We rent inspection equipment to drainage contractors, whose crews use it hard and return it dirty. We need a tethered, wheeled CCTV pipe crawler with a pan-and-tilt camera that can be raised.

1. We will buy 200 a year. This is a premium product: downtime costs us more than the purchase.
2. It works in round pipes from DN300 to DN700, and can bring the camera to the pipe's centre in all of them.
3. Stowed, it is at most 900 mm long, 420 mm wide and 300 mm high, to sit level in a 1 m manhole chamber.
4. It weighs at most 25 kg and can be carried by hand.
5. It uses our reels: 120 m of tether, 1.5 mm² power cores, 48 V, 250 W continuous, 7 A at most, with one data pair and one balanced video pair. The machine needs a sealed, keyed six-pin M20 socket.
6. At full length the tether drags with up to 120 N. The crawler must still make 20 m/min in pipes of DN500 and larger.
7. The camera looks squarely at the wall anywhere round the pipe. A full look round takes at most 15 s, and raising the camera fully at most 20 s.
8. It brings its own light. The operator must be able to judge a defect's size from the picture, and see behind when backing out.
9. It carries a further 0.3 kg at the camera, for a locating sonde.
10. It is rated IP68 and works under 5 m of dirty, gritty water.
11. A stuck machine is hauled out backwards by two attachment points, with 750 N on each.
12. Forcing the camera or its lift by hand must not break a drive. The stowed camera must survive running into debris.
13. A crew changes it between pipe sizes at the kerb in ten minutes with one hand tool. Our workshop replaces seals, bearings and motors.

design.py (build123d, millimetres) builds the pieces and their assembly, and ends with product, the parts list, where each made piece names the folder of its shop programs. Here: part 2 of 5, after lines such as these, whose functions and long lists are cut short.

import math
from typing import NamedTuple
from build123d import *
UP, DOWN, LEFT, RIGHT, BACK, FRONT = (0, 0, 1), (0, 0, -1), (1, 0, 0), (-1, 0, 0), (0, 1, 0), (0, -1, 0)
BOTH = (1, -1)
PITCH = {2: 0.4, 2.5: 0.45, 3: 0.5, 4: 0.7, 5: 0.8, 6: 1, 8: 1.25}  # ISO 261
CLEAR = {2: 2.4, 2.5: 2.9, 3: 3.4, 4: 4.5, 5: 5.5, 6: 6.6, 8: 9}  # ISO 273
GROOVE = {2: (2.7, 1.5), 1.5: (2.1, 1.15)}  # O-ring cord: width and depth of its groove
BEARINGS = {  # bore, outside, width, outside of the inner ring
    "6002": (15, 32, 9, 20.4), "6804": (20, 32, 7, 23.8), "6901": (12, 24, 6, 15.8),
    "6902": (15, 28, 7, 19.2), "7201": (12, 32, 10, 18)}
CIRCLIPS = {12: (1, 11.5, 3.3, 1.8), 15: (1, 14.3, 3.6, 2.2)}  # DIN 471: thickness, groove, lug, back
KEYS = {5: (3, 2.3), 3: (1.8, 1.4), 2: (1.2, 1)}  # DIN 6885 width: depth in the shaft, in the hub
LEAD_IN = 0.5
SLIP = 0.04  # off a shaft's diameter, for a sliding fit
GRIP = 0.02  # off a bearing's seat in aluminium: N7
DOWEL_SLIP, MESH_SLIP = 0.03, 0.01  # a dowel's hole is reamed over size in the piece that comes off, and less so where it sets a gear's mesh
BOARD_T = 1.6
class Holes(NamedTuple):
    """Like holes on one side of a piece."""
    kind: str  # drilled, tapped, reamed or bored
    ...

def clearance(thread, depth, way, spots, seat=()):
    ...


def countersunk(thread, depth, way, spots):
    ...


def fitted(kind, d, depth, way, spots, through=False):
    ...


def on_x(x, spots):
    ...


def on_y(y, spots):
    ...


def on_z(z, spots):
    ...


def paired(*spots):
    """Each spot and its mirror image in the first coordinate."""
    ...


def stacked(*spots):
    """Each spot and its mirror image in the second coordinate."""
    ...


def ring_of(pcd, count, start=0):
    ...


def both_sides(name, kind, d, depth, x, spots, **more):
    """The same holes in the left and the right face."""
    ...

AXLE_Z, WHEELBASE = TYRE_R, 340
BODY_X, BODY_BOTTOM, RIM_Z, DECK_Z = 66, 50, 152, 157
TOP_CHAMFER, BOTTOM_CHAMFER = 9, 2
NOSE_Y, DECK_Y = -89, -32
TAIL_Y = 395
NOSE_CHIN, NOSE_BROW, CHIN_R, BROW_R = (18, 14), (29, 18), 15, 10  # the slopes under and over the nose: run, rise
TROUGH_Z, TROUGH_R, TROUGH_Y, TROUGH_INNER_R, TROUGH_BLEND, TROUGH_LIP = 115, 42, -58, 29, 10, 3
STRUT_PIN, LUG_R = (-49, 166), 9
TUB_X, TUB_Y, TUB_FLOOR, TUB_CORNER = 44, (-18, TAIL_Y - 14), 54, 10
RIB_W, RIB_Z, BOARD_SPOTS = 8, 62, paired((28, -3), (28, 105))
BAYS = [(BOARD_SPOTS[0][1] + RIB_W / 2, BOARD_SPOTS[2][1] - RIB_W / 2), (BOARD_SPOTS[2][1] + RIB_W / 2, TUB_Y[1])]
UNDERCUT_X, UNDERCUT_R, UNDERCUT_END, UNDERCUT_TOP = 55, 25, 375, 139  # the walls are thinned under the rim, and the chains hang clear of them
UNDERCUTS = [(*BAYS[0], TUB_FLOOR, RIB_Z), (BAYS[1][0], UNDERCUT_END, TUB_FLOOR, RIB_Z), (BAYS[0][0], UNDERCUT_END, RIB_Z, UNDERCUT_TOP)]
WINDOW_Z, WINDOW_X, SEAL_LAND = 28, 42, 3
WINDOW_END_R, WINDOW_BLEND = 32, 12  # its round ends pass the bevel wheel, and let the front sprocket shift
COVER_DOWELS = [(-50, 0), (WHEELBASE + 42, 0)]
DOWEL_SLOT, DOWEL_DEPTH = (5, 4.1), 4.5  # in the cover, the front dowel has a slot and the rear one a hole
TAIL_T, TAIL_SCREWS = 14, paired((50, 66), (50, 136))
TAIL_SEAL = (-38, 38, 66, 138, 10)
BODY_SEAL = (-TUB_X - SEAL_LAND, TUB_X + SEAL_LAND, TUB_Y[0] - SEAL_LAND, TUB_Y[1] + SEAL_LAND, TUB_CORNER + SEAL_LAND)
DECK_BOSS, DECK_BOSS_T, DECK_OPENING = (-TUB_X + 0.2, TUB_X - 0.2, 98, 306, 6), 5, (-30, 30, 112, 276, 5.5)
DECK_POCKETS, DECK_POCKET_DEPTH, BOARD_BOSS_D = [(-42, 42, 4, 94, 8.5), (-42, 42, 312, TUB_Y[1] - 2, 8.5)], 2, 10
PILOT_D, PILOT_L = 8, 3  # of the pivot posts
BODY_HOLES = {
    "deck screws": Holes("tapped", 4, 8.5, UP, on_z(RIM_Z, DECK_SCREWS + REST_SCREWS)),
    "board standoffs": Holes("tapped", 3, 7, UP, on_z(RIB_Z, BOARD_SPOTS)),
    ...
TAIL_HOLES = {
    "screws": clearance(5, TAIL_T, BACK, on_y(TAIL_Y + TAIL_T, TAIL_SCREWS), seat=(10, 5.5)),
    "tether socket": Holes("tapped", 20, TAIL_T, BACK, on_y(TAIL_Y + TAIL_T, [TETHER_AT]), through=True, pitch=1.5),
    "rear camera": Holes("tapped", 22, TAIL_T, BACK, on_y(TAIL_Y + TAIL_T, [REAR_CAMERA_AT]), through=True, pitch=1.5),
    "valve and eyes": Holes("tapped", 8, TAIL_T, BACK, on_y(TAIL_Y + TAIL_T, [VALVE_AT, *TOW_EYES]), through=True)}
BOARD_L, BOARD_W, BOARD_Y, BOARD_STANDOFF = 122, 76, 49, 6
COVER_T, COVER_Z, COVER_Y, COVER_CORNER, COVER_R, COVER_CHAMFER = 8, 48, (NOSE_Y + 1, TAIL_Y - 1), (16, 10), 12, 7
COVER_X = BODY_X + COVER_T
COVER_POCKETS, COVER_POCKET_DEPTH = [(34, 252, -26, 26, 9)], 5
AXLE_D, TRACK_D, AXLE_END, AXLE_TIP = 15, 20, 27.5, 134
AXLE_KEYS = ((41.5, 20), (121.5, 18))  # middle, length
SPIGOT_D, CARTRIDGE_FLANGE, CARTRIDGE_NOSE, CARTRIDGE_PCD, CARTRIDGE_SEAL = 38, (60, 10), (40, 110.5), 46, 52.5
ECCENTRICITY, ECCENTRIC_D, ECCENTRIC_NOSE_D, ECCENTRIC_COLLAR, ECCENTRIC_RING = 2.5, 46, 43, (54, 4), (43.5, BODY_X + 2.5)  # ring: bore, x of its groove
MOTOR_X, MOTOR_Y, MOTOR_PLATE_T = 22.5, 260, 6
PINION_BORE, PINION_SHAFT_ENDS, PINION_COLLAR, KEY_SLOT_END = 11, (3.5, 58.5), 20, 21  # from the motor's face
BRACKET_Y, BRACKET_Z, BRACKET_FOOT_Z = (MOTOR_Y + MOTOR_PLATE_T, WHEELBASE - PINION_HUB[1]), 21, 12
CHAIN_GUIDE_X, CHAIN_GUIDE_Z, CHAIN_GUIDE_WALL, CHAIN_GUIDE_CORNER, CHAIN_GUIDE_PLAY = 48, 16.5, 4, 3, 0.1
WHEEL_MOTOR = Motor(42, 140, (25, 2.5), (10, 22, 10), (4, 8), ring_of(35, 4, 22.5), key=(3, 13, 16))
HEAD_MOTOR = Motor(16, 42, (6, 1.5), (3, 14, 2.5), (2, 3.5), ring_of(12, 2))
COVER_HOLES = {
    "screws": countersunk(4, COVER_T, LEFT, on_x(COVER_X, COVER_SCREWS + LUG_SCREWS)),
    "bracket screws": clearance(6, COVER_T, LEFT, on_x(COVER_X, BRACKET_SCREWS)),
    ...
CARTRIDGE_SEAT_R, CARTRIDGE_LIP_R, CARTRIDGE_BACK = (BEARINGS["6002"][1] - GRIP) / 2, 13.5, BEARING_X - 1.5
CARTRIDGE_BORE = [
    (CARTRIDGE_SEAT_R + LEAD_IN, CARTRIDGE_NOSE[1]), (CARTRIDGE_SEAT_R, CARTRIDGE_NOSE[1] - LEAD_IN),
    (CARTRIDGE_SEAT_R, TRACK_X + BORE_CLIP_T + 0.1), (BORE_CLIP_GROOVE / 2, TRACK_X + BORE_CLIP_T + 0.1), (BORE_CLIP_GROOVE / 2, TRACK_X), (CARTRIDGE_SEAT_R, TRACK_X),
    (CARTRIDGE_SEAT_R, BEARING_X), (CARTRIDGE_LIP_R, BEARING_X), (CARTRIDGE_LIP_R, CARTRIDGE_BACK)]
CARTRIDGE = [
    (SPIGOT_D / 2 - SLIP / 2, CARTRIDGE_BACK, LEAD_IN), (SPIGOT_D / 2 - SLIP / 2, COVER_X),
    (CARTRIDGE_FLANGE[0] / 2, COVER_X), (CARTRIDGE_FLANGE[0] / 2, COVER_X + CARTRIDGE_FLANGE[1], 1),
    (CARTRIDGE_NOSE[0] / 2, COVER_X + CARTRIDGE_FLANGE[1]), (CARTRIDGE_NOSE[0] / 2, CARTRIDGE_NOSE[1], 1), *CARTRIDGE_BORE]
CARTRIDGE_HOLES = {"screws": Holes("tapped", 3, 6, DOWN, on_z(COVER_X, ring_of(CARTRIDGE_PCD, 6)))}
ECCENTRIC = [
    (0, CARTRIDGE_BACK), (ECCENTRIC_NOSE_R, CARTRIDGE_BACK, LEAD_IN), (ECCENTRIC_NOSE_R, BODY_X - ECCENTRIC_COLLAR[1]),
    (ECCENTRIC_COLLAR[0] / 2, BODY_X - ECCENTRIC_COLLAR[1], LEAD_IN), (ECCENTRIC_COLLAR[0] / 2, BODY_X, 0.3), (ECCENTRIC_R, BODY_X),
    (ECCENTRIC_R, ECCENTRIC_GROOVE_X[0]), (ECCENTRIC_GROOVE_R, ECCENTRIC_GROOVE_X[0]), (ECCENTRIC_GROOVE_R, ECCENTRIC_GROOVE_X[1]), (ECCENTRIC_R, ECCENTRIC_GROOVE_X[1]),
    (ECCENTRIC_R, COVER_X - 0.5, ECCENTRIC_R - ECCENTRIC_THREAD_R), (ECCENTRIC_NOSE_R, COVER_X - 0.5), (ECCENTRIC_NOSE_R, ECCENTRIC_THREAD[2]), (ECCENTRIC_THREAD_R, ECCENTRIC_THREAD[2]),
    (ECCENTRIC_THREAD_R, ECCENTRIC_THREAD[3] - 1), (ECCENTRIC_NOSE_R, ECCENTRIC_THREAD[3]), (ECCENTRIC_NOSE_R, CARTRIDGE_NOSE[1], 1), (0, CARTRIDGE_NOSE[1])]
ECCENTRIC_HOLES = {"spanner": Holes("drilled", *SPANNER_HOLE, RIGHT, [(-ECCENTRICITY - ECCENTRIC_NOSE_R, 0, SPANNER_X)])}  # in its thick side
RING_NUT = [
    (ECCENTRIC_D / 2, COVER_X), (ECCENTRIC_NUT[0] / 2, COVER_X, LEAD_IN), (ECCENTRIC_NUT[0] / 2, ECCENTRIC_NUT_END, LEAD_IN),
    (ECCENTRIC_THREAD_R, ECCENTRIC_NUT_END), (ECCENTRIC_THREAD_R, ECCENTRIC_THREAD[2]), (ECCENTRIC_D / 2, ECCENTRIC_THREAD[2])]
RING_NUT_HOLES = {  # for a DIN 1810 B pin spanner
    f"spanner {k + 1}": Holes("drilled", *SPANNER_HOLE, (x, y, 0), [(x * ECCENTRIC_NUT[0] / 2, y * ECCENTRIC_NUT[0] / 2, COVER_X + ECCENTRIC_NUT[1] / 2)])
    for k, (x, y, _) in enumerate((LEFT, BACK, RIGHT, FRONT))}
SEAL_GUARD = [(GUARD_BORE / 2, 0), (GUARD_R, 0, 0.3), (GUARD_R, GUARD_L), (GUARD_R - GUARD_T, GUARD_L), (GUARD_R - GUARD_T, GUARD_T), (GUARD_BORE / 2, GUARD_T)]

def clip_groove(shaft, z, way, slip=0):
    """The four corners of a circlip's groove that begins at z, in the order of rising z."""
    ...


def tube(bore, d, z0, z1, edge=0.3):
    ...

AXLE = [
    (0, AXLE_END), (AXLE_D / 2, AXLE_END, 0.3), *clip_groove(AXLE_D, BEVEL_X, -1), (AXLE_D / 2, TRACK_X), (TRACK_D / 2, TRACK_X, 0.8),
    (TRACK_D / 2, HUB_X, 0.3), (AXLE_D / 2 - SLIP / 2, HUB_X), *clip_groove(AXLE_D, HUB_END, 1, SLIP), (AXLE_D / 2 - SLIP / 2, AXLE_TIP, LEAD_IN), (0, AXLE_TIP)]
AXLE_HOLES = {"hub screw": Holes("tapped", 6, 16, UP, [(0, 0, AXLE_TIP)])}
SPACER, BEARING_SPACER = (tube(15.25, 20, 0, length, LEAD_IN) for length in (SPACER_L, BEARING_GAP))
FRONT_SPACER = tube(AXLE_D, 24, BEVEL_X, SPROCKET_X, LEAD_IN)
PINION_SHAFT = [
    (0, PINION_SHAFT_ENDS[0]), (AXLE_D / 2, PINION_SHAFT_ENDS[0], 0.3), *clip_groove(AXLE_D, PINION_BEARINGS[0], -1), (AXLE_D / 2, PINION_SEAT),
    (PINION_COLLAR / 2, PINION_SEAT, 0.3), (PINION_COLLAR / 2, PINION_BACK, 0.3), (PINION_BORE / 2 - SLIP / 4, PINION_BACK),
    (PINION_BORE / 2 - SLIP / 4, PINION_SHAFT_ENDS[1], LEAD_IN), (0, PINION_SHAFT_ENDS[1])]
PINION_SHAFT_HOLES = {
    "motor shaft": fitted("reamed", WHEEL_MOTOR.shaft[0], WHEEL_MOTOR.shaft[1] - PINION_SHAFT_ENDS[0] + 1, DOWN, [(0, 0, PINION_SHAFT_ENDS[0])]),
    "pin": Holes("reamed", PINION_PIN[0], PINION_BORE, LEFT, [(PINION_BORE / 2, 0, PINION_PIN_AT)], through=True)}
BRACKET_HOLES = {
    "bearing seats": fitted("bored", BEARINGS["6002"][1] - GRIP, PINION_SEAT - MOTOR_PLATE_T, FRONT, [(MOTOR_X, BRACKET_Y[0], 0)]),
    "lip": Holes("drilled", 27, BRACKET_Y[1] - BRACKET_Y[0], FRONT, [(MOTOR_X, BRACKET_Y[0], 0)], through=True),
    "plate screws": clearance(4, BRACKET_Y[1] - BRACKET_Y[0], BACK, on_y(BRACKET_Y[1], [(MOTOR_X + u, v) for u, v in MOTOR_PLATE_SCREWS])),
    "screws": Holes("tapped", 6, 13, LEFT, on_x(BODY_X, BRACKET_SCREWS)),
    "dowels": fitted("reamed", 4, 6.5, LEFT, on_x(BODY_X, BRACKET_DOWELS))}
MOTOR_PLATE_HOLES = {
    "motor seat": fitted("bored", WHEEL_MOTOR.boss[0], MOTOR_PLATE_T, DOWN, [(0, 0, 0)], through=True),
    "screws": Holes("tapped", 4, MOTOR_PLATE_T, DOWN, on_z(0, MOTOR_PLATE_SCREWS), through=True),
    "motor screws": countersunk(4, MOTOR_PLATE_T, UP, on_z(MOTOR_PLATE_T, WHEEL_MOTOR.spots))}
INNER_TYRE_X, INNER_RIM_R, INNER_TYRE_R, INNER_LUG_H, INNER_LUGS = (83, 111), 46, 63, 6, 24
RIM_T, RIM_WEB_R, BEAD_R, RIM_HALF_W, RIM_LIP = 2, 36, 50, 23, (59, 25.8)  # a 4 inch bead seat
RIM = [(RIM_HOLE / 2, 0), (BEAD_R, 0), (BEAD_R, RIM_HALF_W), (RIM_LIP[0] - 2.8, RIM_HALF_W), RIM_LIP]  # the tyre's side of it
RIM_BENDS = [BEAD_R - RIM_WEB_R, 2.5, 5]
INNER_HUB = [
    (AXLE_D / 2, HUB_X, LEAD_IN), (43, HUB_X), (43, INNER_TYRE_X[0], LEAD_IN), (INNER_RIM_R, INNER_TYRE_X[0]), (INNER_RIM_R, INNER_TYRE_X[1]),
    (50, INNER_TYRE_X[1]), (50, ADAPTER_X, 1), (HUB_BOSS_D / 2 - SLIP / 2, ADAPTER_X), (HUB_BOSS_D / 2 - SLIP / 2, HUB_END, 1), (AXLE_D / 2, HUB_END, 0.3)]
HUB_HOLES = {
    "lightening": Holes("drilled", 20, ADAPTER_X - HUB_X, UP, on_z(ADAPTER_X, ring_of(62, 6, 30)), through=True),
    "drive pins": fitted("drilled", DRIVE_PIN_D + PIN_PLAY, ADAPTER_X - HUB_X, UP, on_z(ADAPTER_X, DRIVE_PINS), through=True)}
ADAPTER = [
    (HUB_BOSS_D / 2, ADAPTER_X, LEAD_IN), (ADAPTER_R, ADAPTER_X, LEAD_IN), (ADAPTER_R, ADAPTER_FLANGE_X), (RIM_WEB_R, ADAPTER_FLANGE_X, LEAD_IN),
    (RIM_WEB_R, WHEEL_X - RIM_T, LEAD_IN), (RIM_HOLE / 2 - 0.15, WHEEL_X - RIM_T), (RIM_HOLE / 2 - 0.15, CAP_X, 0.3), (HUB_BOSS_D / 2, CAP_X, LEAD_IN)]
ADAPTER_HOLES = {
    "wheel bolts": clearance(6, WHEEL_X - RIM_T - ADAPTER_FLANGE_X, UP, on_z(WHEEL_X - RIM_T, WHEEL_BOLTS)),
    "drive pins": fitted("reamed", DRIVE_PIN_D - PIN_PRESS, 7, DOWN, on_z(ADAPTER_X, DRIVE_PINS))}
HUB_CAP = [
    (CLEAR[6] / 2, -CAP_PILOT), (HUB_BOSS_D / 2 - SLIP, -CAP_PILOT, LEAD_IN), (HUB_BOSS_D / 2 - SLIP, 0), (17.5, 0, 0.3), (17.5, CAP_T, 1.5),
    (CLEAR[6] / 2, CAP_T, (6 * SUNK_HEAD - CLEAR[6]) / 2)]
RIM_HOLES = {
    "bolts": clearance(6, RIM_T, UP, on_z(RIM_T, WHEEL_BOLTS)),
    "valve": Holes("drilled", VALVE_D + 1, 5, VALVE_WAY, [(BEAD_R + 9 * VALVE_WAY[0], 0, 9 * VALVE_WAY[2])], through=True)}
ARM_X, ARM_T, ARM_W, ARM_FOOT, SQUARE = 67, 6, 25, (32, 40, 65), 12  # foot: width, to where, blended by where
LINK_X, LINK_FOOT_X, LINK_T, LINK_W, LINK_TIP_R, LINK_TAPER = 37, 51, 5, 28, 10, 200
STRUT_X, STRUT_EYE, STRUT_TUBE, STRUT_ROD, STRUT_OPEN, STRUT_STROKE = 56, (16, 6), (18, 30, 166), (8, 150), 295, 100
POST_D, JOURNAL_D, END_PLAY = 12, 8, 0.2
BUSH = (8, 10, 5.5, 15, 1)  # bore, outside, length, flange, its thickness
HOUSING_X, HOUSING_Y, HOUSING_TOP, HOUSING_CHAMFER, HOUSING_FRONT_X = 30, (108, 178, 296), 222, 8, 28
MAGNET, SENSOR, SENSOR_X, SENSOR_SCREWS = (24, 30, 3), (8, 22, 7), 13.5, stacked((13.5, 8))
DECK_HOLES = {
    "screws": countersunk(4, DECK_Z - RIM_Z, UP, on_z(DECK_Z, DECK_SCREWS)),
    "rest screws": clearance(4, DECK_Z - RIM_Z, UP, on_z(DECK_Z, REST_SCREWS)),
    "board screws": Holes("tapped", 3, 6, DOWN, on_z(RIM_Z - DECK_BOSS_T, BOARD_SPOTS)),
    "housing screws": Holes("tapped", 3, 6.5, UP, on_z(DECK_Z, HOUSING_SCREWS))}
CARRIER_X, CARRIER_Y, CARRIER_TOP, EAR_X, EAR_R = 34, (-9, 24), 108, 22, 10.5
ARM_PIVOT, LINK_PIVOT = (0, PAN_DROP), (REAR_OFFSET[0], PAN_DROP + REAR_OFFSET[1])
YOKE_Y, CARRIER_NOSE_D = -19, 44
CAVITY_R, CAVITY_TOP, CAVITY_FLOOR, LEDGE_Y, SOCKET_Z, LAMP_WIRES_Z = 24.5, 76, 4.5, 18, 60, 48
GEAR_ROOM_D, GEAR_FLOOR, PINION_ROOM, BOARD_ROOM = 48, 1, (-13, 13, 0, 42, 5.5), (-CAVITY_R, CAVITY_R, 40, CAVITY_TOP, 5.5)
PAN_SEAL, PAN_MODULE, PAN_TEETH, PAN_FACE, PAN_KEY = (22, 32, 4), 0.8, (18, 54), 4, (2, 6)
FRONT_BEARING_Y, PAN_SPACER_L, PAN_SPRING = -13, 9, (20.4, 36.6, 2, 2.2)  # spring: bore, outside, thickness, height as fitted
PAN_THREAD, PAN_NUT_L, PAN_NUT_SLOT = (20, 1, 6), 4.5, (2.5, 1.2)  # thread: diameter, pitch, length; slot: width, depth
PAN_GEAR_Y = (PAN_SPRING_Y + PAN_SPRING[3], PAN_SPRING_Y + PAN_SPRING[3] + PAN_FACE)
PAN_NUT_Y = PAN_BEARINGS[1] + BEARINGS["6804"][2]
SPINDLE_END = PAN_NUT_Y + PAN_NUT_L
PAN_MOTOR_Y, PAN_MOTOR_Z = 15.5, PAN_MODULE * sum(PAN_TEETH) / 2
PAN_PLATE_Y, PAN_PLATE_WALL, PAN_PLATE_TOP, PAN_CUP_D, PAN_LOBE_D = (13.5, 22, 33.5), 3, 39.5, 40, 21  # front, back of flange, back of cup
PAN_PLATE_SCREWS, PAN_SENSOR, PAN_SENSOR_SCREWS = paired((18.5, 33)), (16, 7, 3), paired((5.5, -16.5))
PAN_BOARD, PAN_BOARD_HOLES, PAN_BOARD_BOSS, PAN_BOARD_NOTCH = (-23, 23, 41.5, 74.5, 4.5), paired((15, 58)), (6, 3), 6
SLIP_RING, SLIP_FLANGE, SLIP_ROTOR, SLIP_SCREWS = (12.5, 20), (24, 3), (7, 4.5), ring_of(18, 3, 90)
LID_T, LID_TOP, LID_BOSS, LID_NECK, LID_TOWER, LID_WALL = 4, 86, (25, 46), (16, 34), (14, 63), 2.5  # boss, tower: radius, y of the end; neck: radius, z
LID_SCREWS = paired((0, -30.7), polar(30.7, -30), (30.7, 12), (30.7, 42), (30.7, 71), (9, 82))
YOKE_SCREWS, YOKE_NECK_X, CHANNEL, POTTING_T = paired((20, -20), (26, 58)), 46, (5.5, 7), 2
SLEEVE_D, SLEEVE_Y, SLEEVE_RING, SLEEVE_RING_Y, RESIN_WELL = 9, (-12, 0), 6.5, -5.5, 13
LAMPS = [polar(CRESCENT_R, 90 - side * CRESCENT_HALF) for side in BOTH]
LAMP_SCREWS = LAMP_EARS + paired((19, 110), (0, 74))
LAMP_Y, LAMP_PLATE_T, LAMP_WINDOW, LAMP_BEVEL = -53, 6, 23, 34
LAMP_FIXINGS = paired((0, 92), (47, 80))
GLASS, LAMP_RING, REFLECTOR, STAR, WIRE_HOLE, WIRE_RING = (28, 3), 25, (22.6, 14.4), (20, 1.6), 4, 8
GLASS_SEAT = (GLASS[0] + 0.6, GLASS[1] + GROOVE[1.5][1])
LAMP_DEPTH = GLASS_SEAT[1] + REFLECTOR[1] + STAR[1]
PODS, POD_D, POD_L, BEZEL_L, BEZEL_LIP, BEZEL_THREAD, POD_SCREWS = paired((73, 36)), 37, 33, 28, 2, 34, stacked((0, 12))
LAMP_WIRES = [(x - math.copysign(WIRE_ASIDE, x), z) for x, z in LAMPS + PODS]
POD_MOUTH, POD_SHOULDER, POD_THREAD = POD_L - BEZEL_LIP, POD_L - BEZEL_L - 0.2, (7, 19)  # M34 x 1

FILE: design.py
BEZEL = [
    (BEZEL_THREAD / 2, POD_L - BEZEL_L), (POD_D / 2, POD_L - BEZEL_L, 0.3), (POD_D / 2, POD_L, 1.5), (LAMP_WINDOW / 2 + 0.5, POD_L, 1.5), (LAMP_WINDOW / 2 + 0.5, POD_MOUTH),
    (BEZEL_THREAD / 2 - 0.5, POD_MOUTH), (BEZEL_THREAD / 2 - 0.5, POD_THREAD[1] + 3), (BEZEL_THREAD / 2 + 0.1, POD_THREAD[1] + 3), (BEZEL_THREAD / 2 + 0.1, POD_THREAD[1]),
    (BEZEL_THREAD / 2, POD_THREAD[1])]

SLEEVE_R, SLEEVE_GROOVE_R = (SLEEVE_D - SLIP) / 2, SLEEVE_D / 2 - GROOVE[1.5][1]
WIRE_SLEEVE = [
    (WIRE_HOLE / 2, SLEEVE_Y[0], LEAD_IN), (SLEEVE_R, SLEEVE_Y[0], 0.2), (SLEEVE_R, SLEEVE_RING_Y), (SLEEVE_GROOVE_R, SLEEVE_RING_Y), (SLEEVE_GROOVE_R, SLEEVE_RING_Y + 2),
    (SLEEVE_R, SLEEVE_RING_Y + 2), (SLEEVE_R, SLEEVE_Y[1], LEAD_IN), (WIRE_HOLE / 2, SLEEVE_Y[1], LEAD_IN)]


def post(length, journal):
    """A hollow pivot post: pilot, body and journal; its screw runs through it."""
    bore, shoulder, end = CLEAR[5] / 2, length - END_PLAY, length + journal + END_PLAY
    return [(bore, -PILOT_L), (PILOT_D / 2 - SLIP / 2, -PILOT_L, 0.3), (PILOT_D / 2 - SLIP / 2, 0), (POST_D / 2, 0, 0.3), (POST_D / 2, shoulder, 0.3),
            (JOURNAL_D / 2 - SLIP / 2, shoulder), (JOURNAL_D / 2 - SLIP / 2, end, 0.3), (bore, end)]


ARM_POST = post(ARM_X - BUSH[4] - CARRIER_X, BUSH[4] + ARM_T)
LINK_POST = post(LINK_X - BUSH[4] - CARRIER_X, BUSH[4] + LINK_T)
FOOT_POST = post(LINK_FOOT_X - BUSH[4] - HOUSING_X, BUSH[4] + LINK_T)
STRUT_POST = post(STRUT_X - STRUT_EYE[1] / 2 - TROUGH_R, STRUT_EYE[1])
CARRIER_HOLES = {
    "seal seat": fitted("bored", PAN_SEAL[1], PAN_SEAL[2] + LEAD_IN, FRONT, [(0, YOKE_Y, 0)]),
    "lip": Holes("drilled", 28, FRONT_BEARING_Y - YOKE_Y, FRONT, [(0, YOKE_Y, 0)], through=True),
    "yoke screws": Holes("tapped", 4, 7.5, FRONT, on_y(CARRIER_Y[0], YOKE_SCREWS)),
    "lamp wires": Holes("reamed", SLEEVE_D, CAVITY_FLOOR - CARRIER_Y[0], FRONT, [(0, CARRIER_Y[0], LAMP_WIRES_Z)], through=True, sink=SLEEVE_D + 1.6),
    "gear room": Holes("bored", GEAR_ROOM_D, LEDGE_Y - GEAR_FLOOR, BACK, [(0, LEDGE_Y, 0)]),
    "bearing seat": fitted("bored", BEARINGS["6804"][1] - GRIP, GEAR_FLOOR - FRONT_BEARING_Y, BACK, [(0, GEAR_FLOOR, 0)]),
    "plate screws": Holes("tapped", 3, 7, BACK, on_y(LEDGE_Y, PAN_PLATE_SCREWS)),
    "board screws": Holes("tapped", 2.5, 5, BACK, on_y(CAVITY_FLOOR + PAN_BOARD_BOSS[1], PAN_BOARD_HOLES)),
    "lid screws": Holes("tapped", 2.5, 7, BACK, on_y(CARRIER_Y[1], LID_SCREWS)),
    **both_sides("post seats", "bored", PILOT_D, PILOT_L + 0.2, CARRIER_X, [ARM_PIVOT, LINK_PIVOT], sink=PILOT_D + 0.6),
    **both_sides("arm post screw", "tapped", 5, 11.5, CARRIER_X, [ARM_PIVOT]),
    **both_sides("link post screw", "tapped", 5, CARRIER_X - EAR_X, CARRIER_X, [LINK_PIVOT], through=True)}
PAN_PLATE_HOLES = {
    "bearing seat": fitted("bored", BEARINGS["6804"][1], PAN_NUT_Y + 0.8 - PAN_PLATE_Y[0], FRONT, [(0, PAN_PLATE_Y[0], 0)]),  # the rear bearing floats
    "magnet room": Holes("bored", MAGNET[1] + 1, PAN_PLATE_Y[2] - PAN_PLATE_WALL - PAN_PLATE_Y[0], FRONT, [(0, PAN_PLATE_Y[0], 0)]),
    "motor seat": Holes("reamed", HEAD_MOTOR.boss[0], PAN_MOTOR_Y - PAN_PLATE_Y[0], FRONT, [(0, PAN_PLATE_Y[0], PAN_MOTOR_Z)], through=True),
    "motor screws": countersunk(2, PAN_MOTOR_Y - PAN_PLATE_Y[0], FRONT, on_y(PAN_PLATE_Y[0], [(u, PAN_MOTOR_Z + v) for u, v in HEAD_MOTOR.spots])),
    "motor room": Holes("bored", HEAD_MOTOR.d + 0.5, PAN_PLATE_Y[1] - PAN_MOTOR_Y, BACK, [(0, PAN_PLATE_Y[1], PAN_MOTOR_Z)]),
    "screws": clearance(3, PAN_PLATE_Y[1] - LEDGE_Y, BACK, on_y(PAN_PLATE_Y[1], PAN_PLATE_SCREWS)),
    "slip ring": Holes("drilled", SLIP_RING[0] + 0.25, PAN_PLATE_WALL, BACK, [(0, PAN_PLATE_Y[2], 0)], through=True),
    "slip ring screws": Holes("tapped", 2, PAN_PLATE_WALL, BACK, on_y(PAN_PLATE_Y[2], SLIP_SCREWS), through=True),
    "sensor screws": Holes("tapped", 2, 4, BACK, on_y(PAN_PLATE_Y[2], PAN_SENSOR_SCREWS))}
LID_HOLES = {
    "screws": clearance(2.5, LID_T, FRONT, on_y(CARRIER_Y[1], LID_SCREWS)),
    "socket": Holes("tapped", 12, LID_T, FRONT, [(0, CARRIER_Y[1], SOCKET_Z)], through=True, pitch=1.5),
    "valve": Holes("tapped", 8, LID_T, BACK, [(0, LID_BOSS[1], 0)], through=True)}
YOKE_T = CARRIER_Y[0] - YOKE_Y
YOKE_HOLES = {
    "pilot": fitted("bored", CARRIER_NOSE_D, YOKE_T, BACK, [(0, CARRIER_Y[0], 0)], through=True),
    "resin well": Holes("bored", RESIN_WELL, POTTING_T, BACK, [(0, CARRIER_Y[0], LAMP_WIRES_Z)]),
    "sleeve seat": Holes("bored", SLEEVE_D, CARRIER_Y[0] - SLEEVE_Y[0], BACK, [(0, CARRIER_Y[0], LAMP_WIRES_Z)]),
    "lamp screws": countersunk(3, YOKE_T, BACK, on_y(CARRIER_Y[0], LAMP_FIXINGS + [(x + u, z + v) for x, z in PODS for u, v in POD_SCREWS])),
    "screws": countersunk(4, YOKE_T, FRONT, on_y(YOKE_Y, YOKE_SCREWS)),
    "wires": Holes("drilled", WIRE_HOLE, YOKE_T - CHANNEL[1], FRONT, on_y(YOKE_Y, LAMP_WIRES), through=True)}
LAMP_HOLES = {
    "glass seats": Holes("bored", *GLASS_SEAT, FRONT, on_y(LAMP_Y, LAMPS), sink=GLASS_SEAT[0] + 0.6),
    "lamp rooms": Holes("bored", LAMP_WINDOW, LAMP_DEPTH, FRONT, on_y(LAMP_Y, LAMPS)),
    "plate screws": Holes("tapped", 2.5, 6, FRONT, on_y(LAMP_Y, LAMP_SCREWS)),
    "wires": Holes("drilled", WIRE_HOLE, YOKE_Y - LAMP_Y - LAMP_DEPTH, BACK, on_y(YOKE_Y, LAMP_WIRES[:2]), through=True),
    "fixings": Holes("tapped", 3, 7, BACK, on_y(YOKE_Y, LAMP_FIXINGS))}
LAMP_PLATE_HOLES = {
    "windows": Holes("drilled", LAMP_WINDOW, LAMP_PLATE_T, FRONT, on_y(LAMP_Y - LAMP_PLATE_T, LAMPS), through=True, sink=LAMP_BEVEL),
    "screws": clearance(2.5, LAMP_PLATE_T, FRONT, on_y(LAMP_Y - LAMP_PLATE_T, LAMP_SCREWS), seat=(5, 3))}

# ---------------------------------------------------------------- camera
BARREL_R, BARREL_Y, BARREL_CHAMFER, BARREL_FLAT_X, COLLAR_Y = 50, (-74, -21), 4, 37.5, -27
BARREL_ROOM, BARREL_SEAL = (-67, -35, -22, 22, 6.5), (-69.5, -32.5, -24.5, 24.5, 9)
SPINDLE_FLANGE, SPINDLE_SCREWS, SPINDLE_RING = (42, 4), ring_of(33, 4, 45), 18
SPINDLE_Y = BARREL_Y[1] - SPINDLE_FLANGE[1]
SLIP_RING_END = PAN_PLATE_Y[2] - SLIP_RING[1]
SPINDLE_BORE, ROTOR_LAND, GAS_WAY = 14, (SLIP_RING_END - 5, SLIP_RING_END - 1), (13, 4)  # a slot across the land, open on both sides of the rotor, passes the gas and the rotor's plug
SPINDLE = [
    (SPINDLE_BORE / 2, SPINDLE_Y, LEAD_IN), (SPINDLE_FLANGE[0] / 2 - SLIP / 2, SPINDLE_Y, LEAD_IN), (SPINDLE_FLANGE[0] / 2 - SLIP / 2, BARREL_Y[1], 0.3),
    (PAN_SEAL[0] / 2, BARREL_Y[1]), (PAN_SEAL[0] / 2, FRONT_BEARING_Y, 0.4), (10, FRONT_BEARING_Y), (10, SPINDLE_END, LEAD_IN),
    (SPINDLE_BORE / 2, SPINDLE_END, LEAD_IN), (SPINDLE_BORE / 2, ROTOR_LAND[1]), (SLIP_ROTOR[0] / 2, ROTOR_LAND[1], LEAD_IN), (SLIP_ROTOR[0] / 2, ROTOR_LAND[0]),
    (SPINDLE_BORE / 2, ROTOR_LAND[0])]
SPINDLE_HOLES = {"screws": countersunk(3, SPINDLE_FLANGE[1], UP, on_z(BARREL_Y[1], SPINDLE_SCREWS))}
PAN_SPACER = [(10 + SLIP / 2, 0), (11.7, 0), (11.7, 2), (13.5, 2, 0.3), (13.5, PAN_SPACER_L, 0.3), (10 + SLIP / 2, PAN_SPACER_L)]
PAN_NUT = tube(PAN_THREAD[0], MAGNET[0], 0, PAN_NUT_L)
PAN_TIPS = [PAN_MODULE * (teeth / 2 + 1) for teeth in PAN_TEETH]
PAN_GEAR = [(10 + SLIP / 2, PAN_GEAR_Y[0], 0.3), (PAN_TIPS[1], PAN_GEAR_Y[0]), (PAN_TIPS[1], PAN_GEAR_Y[1]), (10 + SLIP / 2, PAN_GEAR_Y[1], 0.3)]
PINION_R, PINION_END, PINION_SCREW_Y = 4.5, 13.2, 11.2
PAN_PINION = [
    (HEAD_MOTOR.shaft[0] / 2, PAN_GEAR_Y[0]), (PAN_TIPS[0], PAN_GEAR_Y[0]), (PAN_TIPS[0], PAN_GEAR_Y[1]), (PINION_R, PAN_GEAR_Y[1]),
    (PINION_R, PINION_END, 0.2), (HEAD_MOTOR.shaft[0] / 2, PINION_END, 0.3)]
PINION_HOLES = {"set screw": Holes("tapped", 2, PINION_R - 1, LEFT, [(PINION_R, 0, PINION_SCREW_Y)], through=True)}
BARREL = [  # z is the head's y
    (0, BARREL_Y[0]), (BARREL_R, BARREL_Y[0], BARREL_CHAMFER), (BARREL_R, BARREL_Y[1], 1), (SPINDLE_FLANGE[0] / 2, BARREL_Y[1], LEAD_IN),
    (SPINDLE_FLANGE[0] / 2, SPINDLE_Y), (SPINDLE_BORE / 2, SPINDLE_Y), (SPINDLE_BORE / 2, BARREL_ROOM[1] - 1), (0, BARREL_ROOM[1] - 5)]
HEAD_DESICCANT = (40, 18, 6)
TILT_Y = -140
CHEEK_X, CHEEK_Z, CHEEK_R, CHEEK_BOSS, CHEEK_POCKET_X = (42, 51), 33, 41, (32, 32), 44.5  # boss: diameter, x of its end
CHEEK_POCKET = (TILT_Y - 17, -38, -17, 17, 17)
CHEEK_SEAL = (TILT_Y - 20, -35, -20, 20, 20)
CHEEK_SCREWS, CHEEK_DOWELS = stacked((-46, 28.3), (-64, 28.3)), stacked((-55, 28.3))
HEAD_BOARD_Y, HEAD_BOARD, HEAD_BOARD_HOLES, HEAD_BOARD_BOSS = -100, (60, 30, 2), [(-16, 0), (20, 0)], (6, 4)  # in the idle cheek
HEAD_BOARD_X = CHEEK_POCKET_X + HEAD_BOARD_BOSS[1]
HEAD_PLUGS = {"slip ring": (26.6, 7.5), "tilt motor": (26.6, -7.5), "zoom": (-24, 6), "face": (-24, -6)}
SHELL_X, SHELL_Z, SHELL_R, SHELL_CROWN, SHELL_POCKET_X = 60, 32, 40, 70, 56.5
SHELL_SCREWS, SHELL_TIP_SCREW = stacked((-37, 25.5), (-94, 25.5), (-152, 25.5)), (-174, 0)
BELT_PITCH, BELT_TEETH, BELT_W, BELT_X, BELT_BACK, BELT_LAND = 3, 78, 5, 49.25, 0.8, 0.381  # HTD 3M
BELT_TOOTH = [(0.354, 1.148), (0.653, 0.944), (0.877, 0.553), (1.1, 0)]  # half of it: along the belt, depth
PULLEY_TEETH, PULLEY_HUB, PULLEY_X, PULLEY_SCREW_X, PULLEY_BORE = (30, 12), 9, (46, 52.5, 56), 54.25, 10
PULLEY_R = [teeth * BELT_PITCH / (2 * math.pi) for teeth in PULLEY_TEETH]
BELT_FREE = (BELT_TEETH * BELT_PITCH - math.pi * sum(PULLEY_R)) / 4
BELT_CENTRES = BELT_FREE + math.sqrt(BELT_FREE**2 - (PULLEY_R[0] - PULLEY_R[1]) ** 2 / 2)
BELT_SLANT = math.asin((PULLEY_R[0] - PULLEY_R[1]) / BELT_CENTRES)
BELT_RUN = BELT_CENTRES * math.cos(BELT_SLANT)
PULLEY_TURNS = [math.degrees(math.pi / 2 - BELT_SLANT - ((BELT_PITCH / 2 - s) % BELT_PITCH) / r) for s, r in zip((0, BELT_RUN), PULLEY_R)]
TILT_MOTOR_Y = TILT_Y + BELT_CENTRES
TILT_PLATE_D, TILT_PLATE_T, TILT_PLATE_SCREWS, BELT_TRAVEL = 30, 2, stacked((0, 11.3)), 1.5  # the motor slides each way to set the belt
# The tilt pulley is pressed against the trunnion's shoulder by a disc spring; two nuts, locked on each other, set it to slip at 1.3 N m
TILT_SPRING, TILT_SHIM, TILT_NUT, PULLEY_RECESS = (10.2, 20, 0.8, 1), (PULLEY_BORE + 0.1, 16, 0.5), (12, 2, 0.75), (20.6, 2.5)  # nut: across flats, height, pitch
TILT_SPRING_X = PULLEY_X[1] - PULLEY_RECESS[1]
TILT_NUT_X = TILT_SPRING_X + TILT_SPRING[3] + TILT_SHIM[2]
TILT_MAGNET = (12, 21, 3)  # neodymium: 47 to 134 mT at the sensor, which needs 15
TILT_SEAL, TILT_BEARING_X, TRUNNION_BORES, TRUNNION_PRESS = (14, 22, 4), 38, (5.5, 8), 0.04
TILT_CLIP_X = TILT_BEARING_X + BEARINGS["6901"][2]
TILT_MAGNET_X = TILT_CLIP_X + CIRCLIPS[12][0] + 0.1
CAN, CAN_Y, CAN_CHAMFER = (-31, 31, -36, 36, 10), (-26, 44), 3
CAN_ROOM, CAN_FLOOR, FLANGE_ROOM, FLANGE_ROOM_DEPTH, FACE_LAND = (-24, 24, -32, 32, 8.5), 40, (47.5, 31, 6), 8, 2.1
FACE_R, FACE_X, FACE_Y, FACE_CHAMFER = 58.5, 41, (-48, -38), 7.5
WINDOW_RIM = (58, 4)  # diameter, height: it holds debris off the glass
FACE_SCREWS = [spot for u, v in ((37, 14), (37, 38), (10, 52.5)) for spot in stacked(*paired((u, v)))]
FACE_DOWELS = paired((37, 0))
WINDOW_D, LENS_GLASS, LENS_GLASS_Y = 46, (52, 4), -45.5
FACE_LEDS, LED_LENS, LED_BEVEL, LASERS, LASER = stacked(*paired((17.5, 39))), (11, 5.5), 14, stacked((0, 33.5)), (7, 14)
LED_BOARD, LED_BOARD_HOLES = (23, 34, 46.7, 4.5), paired((8, 42.5))  # half width, inner edge, radius, notch
LED_PLUGS = {"feed": (-15.5, 37.4), "laser": (15, 37.4)}
MODULE, MODULE_Y, MODULE_LENS, MODULE_SCREWS = (-20, 20, -27.5, 21, 3), (-30, 22), (38, -40.5), paired((10, -15))
MOUNT_T, MOUNT_SCREWS, MOUNT_HOLE, MOUNT_LEG = 1.5, stacked(*paired((24, 16))), 42, (15, -5)
MOUNT_BASE = [(MOUNT_LEG[0], -24), (28, -20), (28, 24)]


def trunnion(bore, *end):
    seat = 6 + TRUNNION_PRESS / 2
    return [(bore / 2, CAN_ROOM[1], 0.3), (seat, CAN_ROOM[1], LEAD_IN), (seat, CAN[1]), (TILT_SEAL[0] / 2, CAN[1]), (TILT_SEAL[0] / 2, TILT_BEARING_X, 0.4),
            (6, TILT_BEARING_X), *clip_groove(12, TILT_CLIP_X, 1), *end, (bore / 2, end[-1][1], 0.3)]


IDLE_TRUNNION = trunnion(TRUNNION_BORES[1], (6, TILT_MAGNET_X + TILT_MAGNET[2], 0.3))
DRIVE_TRUNNION = trunnion(TRUNNION_BORES[0], (6, PULLEY_X[0]), (PULLEY_BORE / 2, PULLEY_X[0]), (PULLEY_BORE / 2, PULLEY_X[2], 0.4))
BARREL_HOLES = {
    "spindle screws": Holes("tapped", 3, 7, BACK, on_y(SPINDLE_Y, SPINDLE_SCREWS)),
    **both_sides("cheek screws", "tapped", 3, 7.5, BARREL_FLAT_X, CHEEK_SCREWS),
    **both_sides("cheek dowels", "reamed", 3, 5.5, BARREL_FLAT_X, CHEEK_DOWELS, sink=3.6)}
CHEEK_HOLES = {
    "bearing seat": fitted("bored", BEARINGS["6901"][1] - GRIP, CHEEK_POCKET_X - TILT_BEARING_X, LEFT, [(CHEEK_POCKET_X, TILT_Y, 0)]),
    "seal seat": Holes("bored", TILT_SEAL[1], CHEEK_POCKET_X - CHEEK_BOSS[1] - 1, LEFT, [(CHEEK_POCKET_X, TILT_Y, 0)]),
    "lip": Holes("drilled", 15, CHEEK_POCKET_X - CHEEK_BOSS[1], LEFT, [(CHEEK_POCKET_X, TILT_Y, 0)], through=True),
    "plate screws": Holes("tapped", 2.5, CHEEK_X[0] - BARREL_FLAT_X, LEFT, on_x(CHEEK_X[0], [(TILT_MOTOR_Y + y, z) for y, z in TILT_PLATE_SCREWS]), through=True),
    "board screws": Holes("tapped", 2.5, 4.1, LEFT, on_x(HEAD_BOARD_X, [(HEAD_BOARD_Y + y, z) for y, z in HEAD_BOARD_HOLES])),
    "screws": clearance(3, CHEEK_X[1] - BARREL_FLAT_X, LEFT, on_x(CHEEK_X[1], CHEEK_SCREWS), seat=(6, 4)),
    "shell screws": Holes("tapped", 2.5, 6, LEFT, on_x(CHEEK_X[1], SHELL_SCREWS + [SHELL_TIP_SCREW])),
    "dowels": fitted("reamed", 3 + DOWEL_SLIP, 3.5, RIGHT, on_x(BARREL_FLAT_X, CHEEK_DOWELS))}
TILT_PLATE_HOLES = {
    "motor seat": Holes("reamed", HEAD_MOTOR.boss[0], TILT_PLATE_T, UP, [(0, 0, TILT_PLATE_T)], through=True),
    "motor screws": countersunk(2, TILT_PLATE_T, UP, on_z(TILT_PLATE_T, HEAD_MOTOR.spots))}
SHELL_T, TIP_NOTCH = SHELL_X - CHEEK_X[1], (5, 3.5)  # the tip screw's seat is open to the front: width, depth
SHELL_HOLES = {
    "screws": clearance(2.5, SHELL_T, LEFT, on_x(SHELL_X, SHELL_SCREWS), seat=(5, SHELL_T - 1.5)),
    "tip screw": clearance(2.5, SHELL_T, LEFT, on_x(SHELL_X, [SHELL_TIP_SCREW]), seat=TIP_NOTCH)}
DRUM_HOLES = {
    "trunnion seats": fitted("reamed", 12, 2 * CAN[1], LEFT, [(CAN[1], 0, 0)], through=True),
    "face screws": Holes("tapped", 2.5, 6.5, FRONT, on_y(FACE_Y[1], FACE_SCREWS)),
    "dowels": fitted("reamed", 3, 6, FRONT, on_y(FACE_Y[1], FACE_DOWELS))}
FACE_T = FACE_Y[1] - FACE_Y[0]
FACE_HOLES = {
    "window": Holes("bored", WINDOW_D, FACE_T + WINDOW_RIM[1], FRONT, [(0, FACE_Y[0] - WINDOW_RIM[1], 0)], through=True, sink=WINDOW_D + 2),
    "LED windows": Holes("drilled", LED_LENS[0], FACE_T, FRONT, on_y(FACE_Y[0], FACE_LEDS), through=True, sink=LED_BEVEL),
    "lasers": fitted("reamed", LASER[0], FACE_T, FRONT, on_y(FACE_Y[0], LASERS), through=True),
    "screws": clearance(2.5, FACE_T, FRONT, on_y(FACE_Y[0], FACE_SCREWS), seat=(6.5, 5.5)),
    "glass seat": fitted("bored", LENS_GLASS[0] + 0.2, FACE_Y[1] - LENS_GLASS_Y, BACK, [(0, FACE_Y[1], 0)]),
    "mount screws": Holes("tapped", 2.5, 5.5, BACK, on_y(FACE_Y[1], MOUNT_SCREWS)),
    "board screws": Holes("tapped", 2, 4.5, BACK, on_y(FACE_Y[1], stacked(*LED_BOARD_HOLES))),
    "dowels": fitted("reamed", 3 + DOWEL_SLIP, 3, BACK, on_y(FACE_Y[1], FACE_DOWELS))}


# ================================================================ sketches and features that many pieces share
def across(y):
    """The plane at y, drawn in (x, z); it faces forward."""
    return Plane.XZ.offset(-y)


def beside(x):
    """The plane at x, drawn in (y, z); it faces left."""
    return Plane.YZ.offset(x)


def level(z):
    return Plane.XY.offset(z)


def facing(spot, way):
    return Location(Plane(origin=spot, z_dir=way))


def corners(profile):
    """The points of a half section (r, z); a third number chamfers that corner."""
    points = []
    for k, (r, z, *size) in enumerate(profile):
        if not size:
            points.append((r, z))
            continue
        for other in (profile[k - 1], profile[(k + 1) % len(profile)]):
            share = size[0] / math.dist((r, z), other[:2])
            points.append((r + share * (other[0] - r), z + share * (other[1] - z)))
    return points


def half_section(profile, plane=Plane.XZ):
    with BuildSketch(plane) as section:
        Polygon(*corners(profile), align=None)
    return section.sketch


def rounded(u0, u1, v0, v1, radius):
    """A rectangle with round corners, or a slot."""
    with BuildSketch() as shape:
        with Locations(((u0 + u1) / 2, (v0 + v1) / 2)):
            if 2 * radius < v1 - v0:
                RectangleRounded(u1 - u0, v1 - v0, radius)
            else:
                SlotOverall(u1 - u0, v1 - v0)
    return shape.sketch


def arch(radius, top, corner):
    """A U: round below the origin, square with round corners above."""
    with BuildSketch() as shape:
        with BuildLine():
            FilletPolyline((radius, 0), (radius, top), (-radius, top), (-radius, 0), radius=corner)
            ThreePointArc((-radius, 0), (0, -radius), (radius, 0))
        make_face()
    return shape.sketch


def flatted(radius, half, corner=0):
    """A circle with a flat on each side."""
    with BuildSketch() as shape:
        Circle(radius)
        Rectangle(2 * half, 2 * radius + 2, mode=Mode.INTERSECT)
        if corner:
            fillet([v for v in shape.vertices() if abs(abs(v.X) - half) < 1e-6], corner)
    return shape.sketch


def disc(d, spot=(0, 0)):
    with BuildSketch() as shape:
        with Locations(spot):
            Circle(d / 2)
    return shape.sketch


def cut_groove(plane, outline, cord, inward):
    """An O-ring's groove, its middle on the outline; inward is the side of the plane that is metal."""
    width, depth = GROOVE[cord]
    wire = outline.wire()
    band = Face(wire.offset_2d(width / 2), [wire.offset_2d(-width / 2)])
    extrude(plane * band, amount=depth, dir=plane.z_dir * inward, mode=Mode.SUBTRACT)


def hole_section(holes):
    r, depth = holes.d / 2, holes.depth
    if holes.seat:
        mouth = [(holes.seat[0] / 2, 0), (holes.seat[0] / 2, -holes.seat[1]), (r, -holes.seat[1])]
    else:
        mouth = [(holes.sink / 2, 0), (r, r - holes.sink / 2)] if holes.sink else [(r, 0)]
    if holes.through or holes.kind == "bored":
        return [(0, 0), *mouth, (r, -depth), (0, -depth)]
    d, deep = pilot_drill(holes)
    floor = [(r, -depth), (d / 2, -depth)] if deep > depth else []
    return [(0, 0), *mouth, *floor, (d / 2, -deep), (0, -deep - 0.3 * d)]


def pilot_drill(holes):
    """Diameter and full depth of the drill that makes, or goes ahead of, these holes."""
    if holes.kind == "tapped":
        pitch = holes.pitch or PITCH[holes.d]
        return holes.d - pitch, holes.depth + 1.8 * pitch
    if holes.kind == "reamed":
        return round(holes.d, 1) - (0.2 if holes.d <= 13 else 0.25), holes.depth + 0.7
    return holes.d, holes.depth


def drill(table):
    for holes in table.values():
        cutter = Solid.revolve(half_section(hole_section(holes)).face(), 360, Axis.Z)
        with Locations(*[facing(spot, holes.way) for spot in holes.spots]):
            add(cutter, mode=Mode.SUBTRACT)


def cut_keyseat(shaft, width, middle, length):
    """A DIN 6885 key's seat in a shaft along Z, on its +x side."""
    with BuildSketch(beside(shaft / 2 - KEYS[width][0])) as seat:
        with Locations((0, middle)):
            SlotOverall(length, width, rotation=90)
    extrude(seat.sketch, amount=width, mode=Mode.SUBTRACT)


def cut_keyway(bore, width):
    """A DIN 6885 keyway through a hub along Z, on its +x side."""
    Box(bore / 2 + KEYS[width][1], width, 400, align=(Align.MIN, Align.CENTER, Align.CENTER), mode=Mode.SUBTRACT)


def make_turned(profile, holes={}):
    with BuildPart() as piece:
        revolve(half_section(profile), Axis.Z)
        drill(holes)
    return piece.part


def tooth_gap(module, teeth, backlash):
    """The room between two involute teeth of 20 degrees, about +x."""
    pitch_r = module * teeth / 2
    base, root, tip = pitch_r * math.cos(math.radians(20)), pitch_r - 1.25 * module, pitch_r + 1.2 * module

    def involute(r):
        angle = math.acos(min(base / r, 1))
        return math.tan(angle) - angle

    def flank(r, side):
        half = (math.pi * module / 2 + backlash) / (2 * pitch_r) + involute(r) - involute(pitch_r)
        return r * math.cos(half), side * r * math.sin(half)

    start = max(base, root)
    with BuildSketch() as gap:
        with BuildLine():
            for side in BOTH:
                Spline(*[flank(start + (tip - start) * (k / 5) ** 1.5, side) for k in range(6)])
                if start > root:
                    Line(flank(root, side), flank(start, side))
            Line(flank(root, 1), flank(root, -1))
            Line(flank(tip, 1), flank(tip, -1))
        make_face()
    return gap.sketch


def cut_teeth(module, teeth, z0, z1, backlash):
    """Hobbed teeth; one points along +x."""
    gap = tooth_gap(module, teeth, backlash).face().rotate(Axis.Z, 180 / teeth).translate((0, 0, z0))
    with PolarLocations(0, teeth):
        add(Solid.extrude(gap, (0, 0, z1 - z0)), mode=Mode.SUBTRACT)


# ================================================================ body
def body_section():
    with BuildSketch() as section:
        half = [(BODY_X - BOTTOM_CHAMFER, BODY_BOTTOM), (BODY_X, BODY_BOTTOM + BOTTOM_CHAMFER), (BODY_X, DECK_Z - TOP_CHAMFER), (BODY_X - TOP_CHAMFER, DECK_Z)]
        Polygon(*half, *[(-x, z) for x, z in half[::-1]], align=None)
    return section.sketch


def trough_plan():
    """Half the trough from above, in (x, y)."""
    with BuildSketch() as plan:
        with BuildLine():
            FilletPolyline((TROUGH_R, NOSE_Y + TROUGH_LIP), (TROUGH_R, TROUGH_Y), (TROUGH_INNER_R, TROUGH_Y), radius=TROUGH_BLEND)
            FilletPolyline((TROUGH_INNER_R, TROUGH_Y), (TROUGH_INNER_R, DECK_Y), (0, DECK_Y), radius=TROUGH_BLEND)
            Polyline((0, DECK_Y), (0, NOSE_Y), (TROUGH_R + TROUGH_LIP, NOSE_Y), (TROUGH_R, NOSE_Y + TROUGH_LIP))
        make_face()
    return plan.sketch


def window(land=0):
    with BuildSketch() as shape:
        Rectangle(WHEELBASE, 2 * (WINDOW_Z + land), align=(Align.MIN, Align.CENTER))
        with Locations((-ECCENTRICITY, 0), (WHEELBASE, 0)):
            Circle(WINDOW_END_R + land)
        fillet([v for v in shape.vertices() if abs(v.Y) > 1], WINDOW_BLEND - land)
    return shape.sketch


def make_body(holes=BODY_HOLES):
    with BuildPart() as body:
        extrude(across(TAIL_Y) * body_section(), amount=TAIL_Y - NOSE_Y)
        with BuildSketch(Plane.YZ) as side:
            Polygon((TAIL_Y, BODY_BOTTOM), (NOSE_Y + NOSE_CHIN[0], BODY_BOTTOM), (NOSE_Y, BODY_BOTTOM + NOSE_CHIN[1]), (NOSE_Y, DECK_Z - NOSE_BROW[1]),
                    (NOSE_Y + NOSE_BROW[0], DECK_Z), (DECK_Y, DECK_Z), (DECK_Y, RIM_Z), (TAIL_Y, RIM_Z), align=None)
            chin, brow = side.vertices().group_by(Axis.X)[0].sort_by(Axis.Y)
            fillet(brow, BROW_R)
            fillet(side.vertices().sort_by_distance(chin)[0], CHIN_R)
        extrude(amount=BODY_X + 1, both=True, mode=Mode.INTERSECT)
        with BuildSketch(beside(TROUGH_INNER_R), beside(-TROUGH_R)):  # lugs for the struts
            with Locations(STRUT_PIN):
                Circle(LUG_R)
                Rectangle(2 * LUG_R, STRUT_PIN[1] - DECK_Z, align=(Align.CENTER, Align.MAX))
        extrude(amount=TROUGH_R - TROUGH_INNER_R)
        half = level(TROUGH_Z) * trough_plan()  # the trough takes the carrier when the lift is down
        revolve(half, Axis((0, 0, TROUGH_Z), BACK), 180, mode=Mode.SUBTRACT)
        extrude([half.face(), half.face().mirror(Plane.YZ)], amount=DECK_Z - TROUGH_Z, dir=UP, mode=Mode.SUBTRACT)
        extrude(level(RIB_Z) * rounded(-TUB_X, TUB_X, *TUB_Y, TUB_CORNER), amount=RIM_Z - RIB_Z, mode=Mode.SUBTRACT)
        with BuildSketch(level(TUB_FLOOR)):  # bays between the ribs that carry the drive board
            for y0, y1 in BAYS:
                add(rounded(-TUB_X, TUB_X, y0, y1, TUB_CORNER))
        extrude(amount=RIB_Z - TUB_FLOOR, mode=Mode.SUBTRACT)
        for y0, y1, floor, top in UNDERCUTS:
            extrude(level(floor) * rounded(-UNDERCUT_X, UNDERCUT_X, y0, y1, UNDERCUT_R), amount=top - floor, mode=Mode.SUBTRACT)
        cut_groove(level(RIM_Z), rounded(*BODY_SEAL), 2, -1)
        for way in BOTH:  # the drive modules enter by these windows
            plane = Plane(origin=(way * BODY_X, 0, AXLE_Z), x_dir=BACK, z_dir=(way, 0, 0))
            extrude(plane * window(), amount=WINDOW_X - BODY_X, mode=Mode.SUBTRACT)
            cut_groove(plane, window(SEAL_LAND), 2, -1)
        drill(holes)
    return body.part


def make_deck(holes=DECK_HOLES):
    with BuildPart() as deck:
        extrude(across(TAIL_Y) * body_section(), amount=TAIL_Y - DECK_Y - 0.2)
        split(bisect_by=level(RIM_Z))
        with BuildSketch(level(RIM_Z)):  # for the screws of the lift housing and the control board
            add(rounded(*DECK_BOSS))
            with Locations(*BOARD_SPOTS[:2]):
                Circle(BOARD_BOSS_D / 2)
        extrude(amount=-DECK_BOSS_T)
        extrude(level(DECK_Z) * rounded(*DECK_OPENING), amount=RIM_Z - DECK_BOSS_T - DECK_Z, mode=Mode.SUBTRACT)
        for pocket in DECK_POCKETS:
            extrude(level(RIM_Z) * rounded(*pocket), amount=DECK_POCKET_DEPTH, mode=Mode.SUBTRACT)
        drill(holes)
    return deck.part

def make_tail_plate(holes=TAIL_HOLES):
    with BuildPart() as plate:
        extrude(across(TAIL_Y + TAIL_T) * body_section(), amount=TAIL_T)
        chamfer(plate.faces().sort_by(Axis.Y)[-1].edges(), 1.5)
        cut_groove(across(TAIL_Y), rounded(*TAIL_SEAL), 2, -1)
        drill(holes)
    return plate.part


def make_board(outline, spots, thread):
    with BuildPart() as board:
        with BuildSketch():
            add(outline)
            with Locations(*spots):
                Circle(thread / 2 + 0.1, mode=Mode.SUBTRACT)
        extrude(amount=BOARD_T)
    return board.part


def make_drive_board():
    return make_board(rounded(-BOARD_W / 2, BOARD_W / 2, -BOARD_L / 2, BOARD_L / 2, 3), [(x, y - BOARD_Y) for x, y in BOARD_SPOTS], 3)


def make_control_board():
    return make_board(rounded(4 - BOARD_W / 2, BOARD_W / 2 - 4, -BOARD_L / 2, BOARD_L / 2, 3), [(x, y - BOARD_Y) for x, y in BOARD_SPOTS], 3)


# ================================================================ wheel drive
def dowel_slot():
    with BuildSketch(beside(BODY_X)) as slot:
        with Locations(COVER_DOWELS[0]):
            SlotOverall(*DOWEL_SLOT)
    return slot.sketch


def make_side_cover(holes=COVER_HOLES):
    with BuildPart() as cover:
        with BuildSketch(beside(BODY_X)) as outline:
            half = [(COVER_Y[1], COVER_Z), (COVER_Y[0] + COVER_CORNER[0], COVER_Z), (COVER_Y[0], COVER_Z - COVER_CORNER[1])]
            Polygon(*half, *[(y, -z) for y, z in half[::-1]], align=None)
            fillet([v for v in outline.vertices() if v.X < 0], COVER_R)
        extrude(amount=COVER_T)
        chamfer(cover.faces().sort_by(Axis.X)[-1].edges(), COVER_CHAMFER)
        for pocket in COVER_POCKETS:
            extrude(beside(BODY_X) * rounded(*pocket), amount=COVER_POCKET_DEPTH, mode=Mode.SUBTRACT)
        extrude(dowel_slot(), amount=DOWEL_DEPTH, mode=Mode.SUBTRACT)
        cut_groove(beside(COVER_X), disc(CARTRIDGE_SEAL + 1.5, (WHEELBASE, 0)), 1.5, -1)
        drill(holes)
    return cover.part


def make_cartridge(holes=CARTRIDGE_HOLES):
    return make_turned(CARTRIDGE, holes)


def make_eccentric(holes=ECCENTRIC_HOLES):
    """The front axle's cartridge; its origin lies on the axle. As drawn, for a new chain, its thick side points forward."""
    with BuildPart() as eccentric:
        revolve(half_section(ECCENTRIC, Plane.XZ.shift_origin((-ECCENTRICITY, 0, 0))), Axis((-ECCENTRICITY, 0, 0), UP))
        revolve(half_section([(0, CARTRIDGE_BACK), (0, CARTRIDGE_NOSE[1]), *CARTRIDGE_BORE]), Axis.Z, mode=Mode.SUBTRACT)
        drill(holes)
    return eccentric.part


def make_eccentric_nut(holes=RING_NUT_HOLES):
    return make_turned(RING_NUT, holes)


def make_seal_guard():
    return make_turned(SEAL_GUARD)


def make_axle(holes=AXLE_HOLES):
    with BuildPart() as axle:
        revolve(half_section(AXLE), Axis.Z)
        for middle, length in AXLE_KEYS:
            cut_keyseat(AXLE_D, 5, middle, length)
        drill(holes)
    return axle.part


def make_spacer():
    return make_turned(SPACER)


def make_bearing_spacer():
    return make_turned(BEARING_SPACER)


def make_front_spacer():
    """Takes the bevel wheel's place on the front axle."""
    with BuildPart() as spacer:
        revolve(half_section(FRONT_SPACER), Axis.Z)
        cut_keyway(AXLE_D, 5)
    return spacer.part


def make_motor_bracket(holes=BRACKET_HOLES):
    """Holds the pinion shaft's two bearings."""
    toe, heel = MOTOR_X - BRACKET_Z, MOTOR_X + BRACKET_Z
    with BuildPart() as bracket:
        with BuildSketch(across(BRACKET_Y[1])) as section:  # the foot is lower: it lies between the chain's runs
            half = [(toe, BRACKET_Z), (heel, BRACKET_Z), (heel, BRACKET_FOOT_Z), (BODY_X, BRACKET_FOOT_Z)]
            Polygon(*[(x, -z) for x, z in half], *half[::-1], align=None)
            fillet([v for v in section.vertices() if abs(v.Y) > BRACKET_Z - 1], 3)
            fillet([v for v in section.vertices() if v.X < BODY_X - 1 and abs(v.Y) < BRACKET_FOOT_Z + 1], 5.5)
        extrude(amount=BRACKET_Y[1] - BRACKET_Y[0])
        drill(holes)
    return bracket.part


def make_motor_plate(holes=MOTOR_PLATE_HOLES):
    """The motor is centred by its shaft, and then clamped by this plate, which also holds the bearings in."""
    with BuildPart() as plate:
        extrude(rounded(-BRACKET_Z, BRACKET_Z, -BRACKET_Z, BRACKET_Z, 3.5), amount=MOTOR_PLATE_T)
        drill(holes)
    return plate.part


def make_pinion_shaft(holes=PINION_SHAFT_HOLES):
    """Takes the mesh's side force off the motor, whose keyed shaft plugs into its end."""
    with BuildPart() as shaft:
        revolve(half_section(PINION_SHAFT), Axis.Z)
        with BuildSketch(beside(WHEEL_MOTOR.shaft[0] / 2 - 1)):
            SlotOverall(2 * KEY_SLOT_END, WHEEL_MOTOR.key[0], rotation=90)
        extrude(amount=AXLE_D, mode=Mode.SUBTRACT)
        drill(holes)
    return shaft.part


def make_chain_guide():
    """A collar round the bracket's foot, shut in by the cover; a slack upper run rides on it."""
    length = BRACKET_Y[1] - BRACKET_Y[0] + 2 * CHAIN_GUIDE_CORNER
    with BuildPart() as guide:
        with BuildSketch(level(CHAIN_GUIDE_X)):
            RectangleRounded(length + 2 * CHAIN_GUIDE_WALL, 2 * CHAIN_GUIDE_Z, CHAIN_GUIDE_CORNER + CHAIN_GUIDE_WALL)
            RectangleRounded(length, 2 * (BRACKET_FOOT_Z + CHAIN_GUIDE_PLAY), CHAIN_GUIDE_CORNER, mode=Mode.SUBTRACT)
        extrude(amount=BODY_X - CHAIN_GUIDE_X)
    return guide.part


# ================================================================ wheels
def make_inner_hub(holes=HUB_HOLES):
    with BuildPart() as hub:
        revolve(half_section(INNER_HUB), Axis.Z)
        cut_keyway(AXLE_D, 5)
        drill(holes)
    return hub.part


def make_inner_tyre():
    """Moulded on the inner hub; the two rows of lugs are staggered."""
    half = (INNER_TYRE_X[1] - INNER_TYRE_X[0]) / 2
    with BuildPart() as tyre:
        with BuildSketch(level(INNER_TYRE_X[0])):
            Circle(INNER_TYRE_R)
            Circle(INNER_RIM_R, mode=Mode.SUBTRACT)
        extrude(amount=2 * half)
        for row in (0, 1):
            with BuildSketch(level(INNER_TYRE_X[0] + row * half)):
                with PolarLocations(INNER_TYRE_R, INNER_LUGS, row * 180 / INNER_LUGS):
                    Polygon((-1, -5), (INNER_LUG_H, -3.5), (INNER_LUG_H, 3.5), (-1, 5), align=None)
            extrude(amount=half)
    return tyre.part


def make_hub_adapter(holes=ADAPTER_HOLES):
    """Stays bolted in the big wheel, and comes off with it for narrow pipes."""
    return make_turned(ADAPTER, holes)


def make_hub_cap():
    return make_turned(HUB_CAP)


def rim_section():
    with BuildSketch(Plane.XZ) as section:
        with BuildLine():
            FilletPolyline(*RIM, radius=RIM_BENDS)
            offset(amount=RIM_T, side=Side.LEFT)
        make_face()
    return section.sketch


def make_rim_half(holes=RIM_HOLES):
    with BuildPart() as rim:
        revolve(rim_section(), Axis.Z)
        drill(holes)
    return rim.part
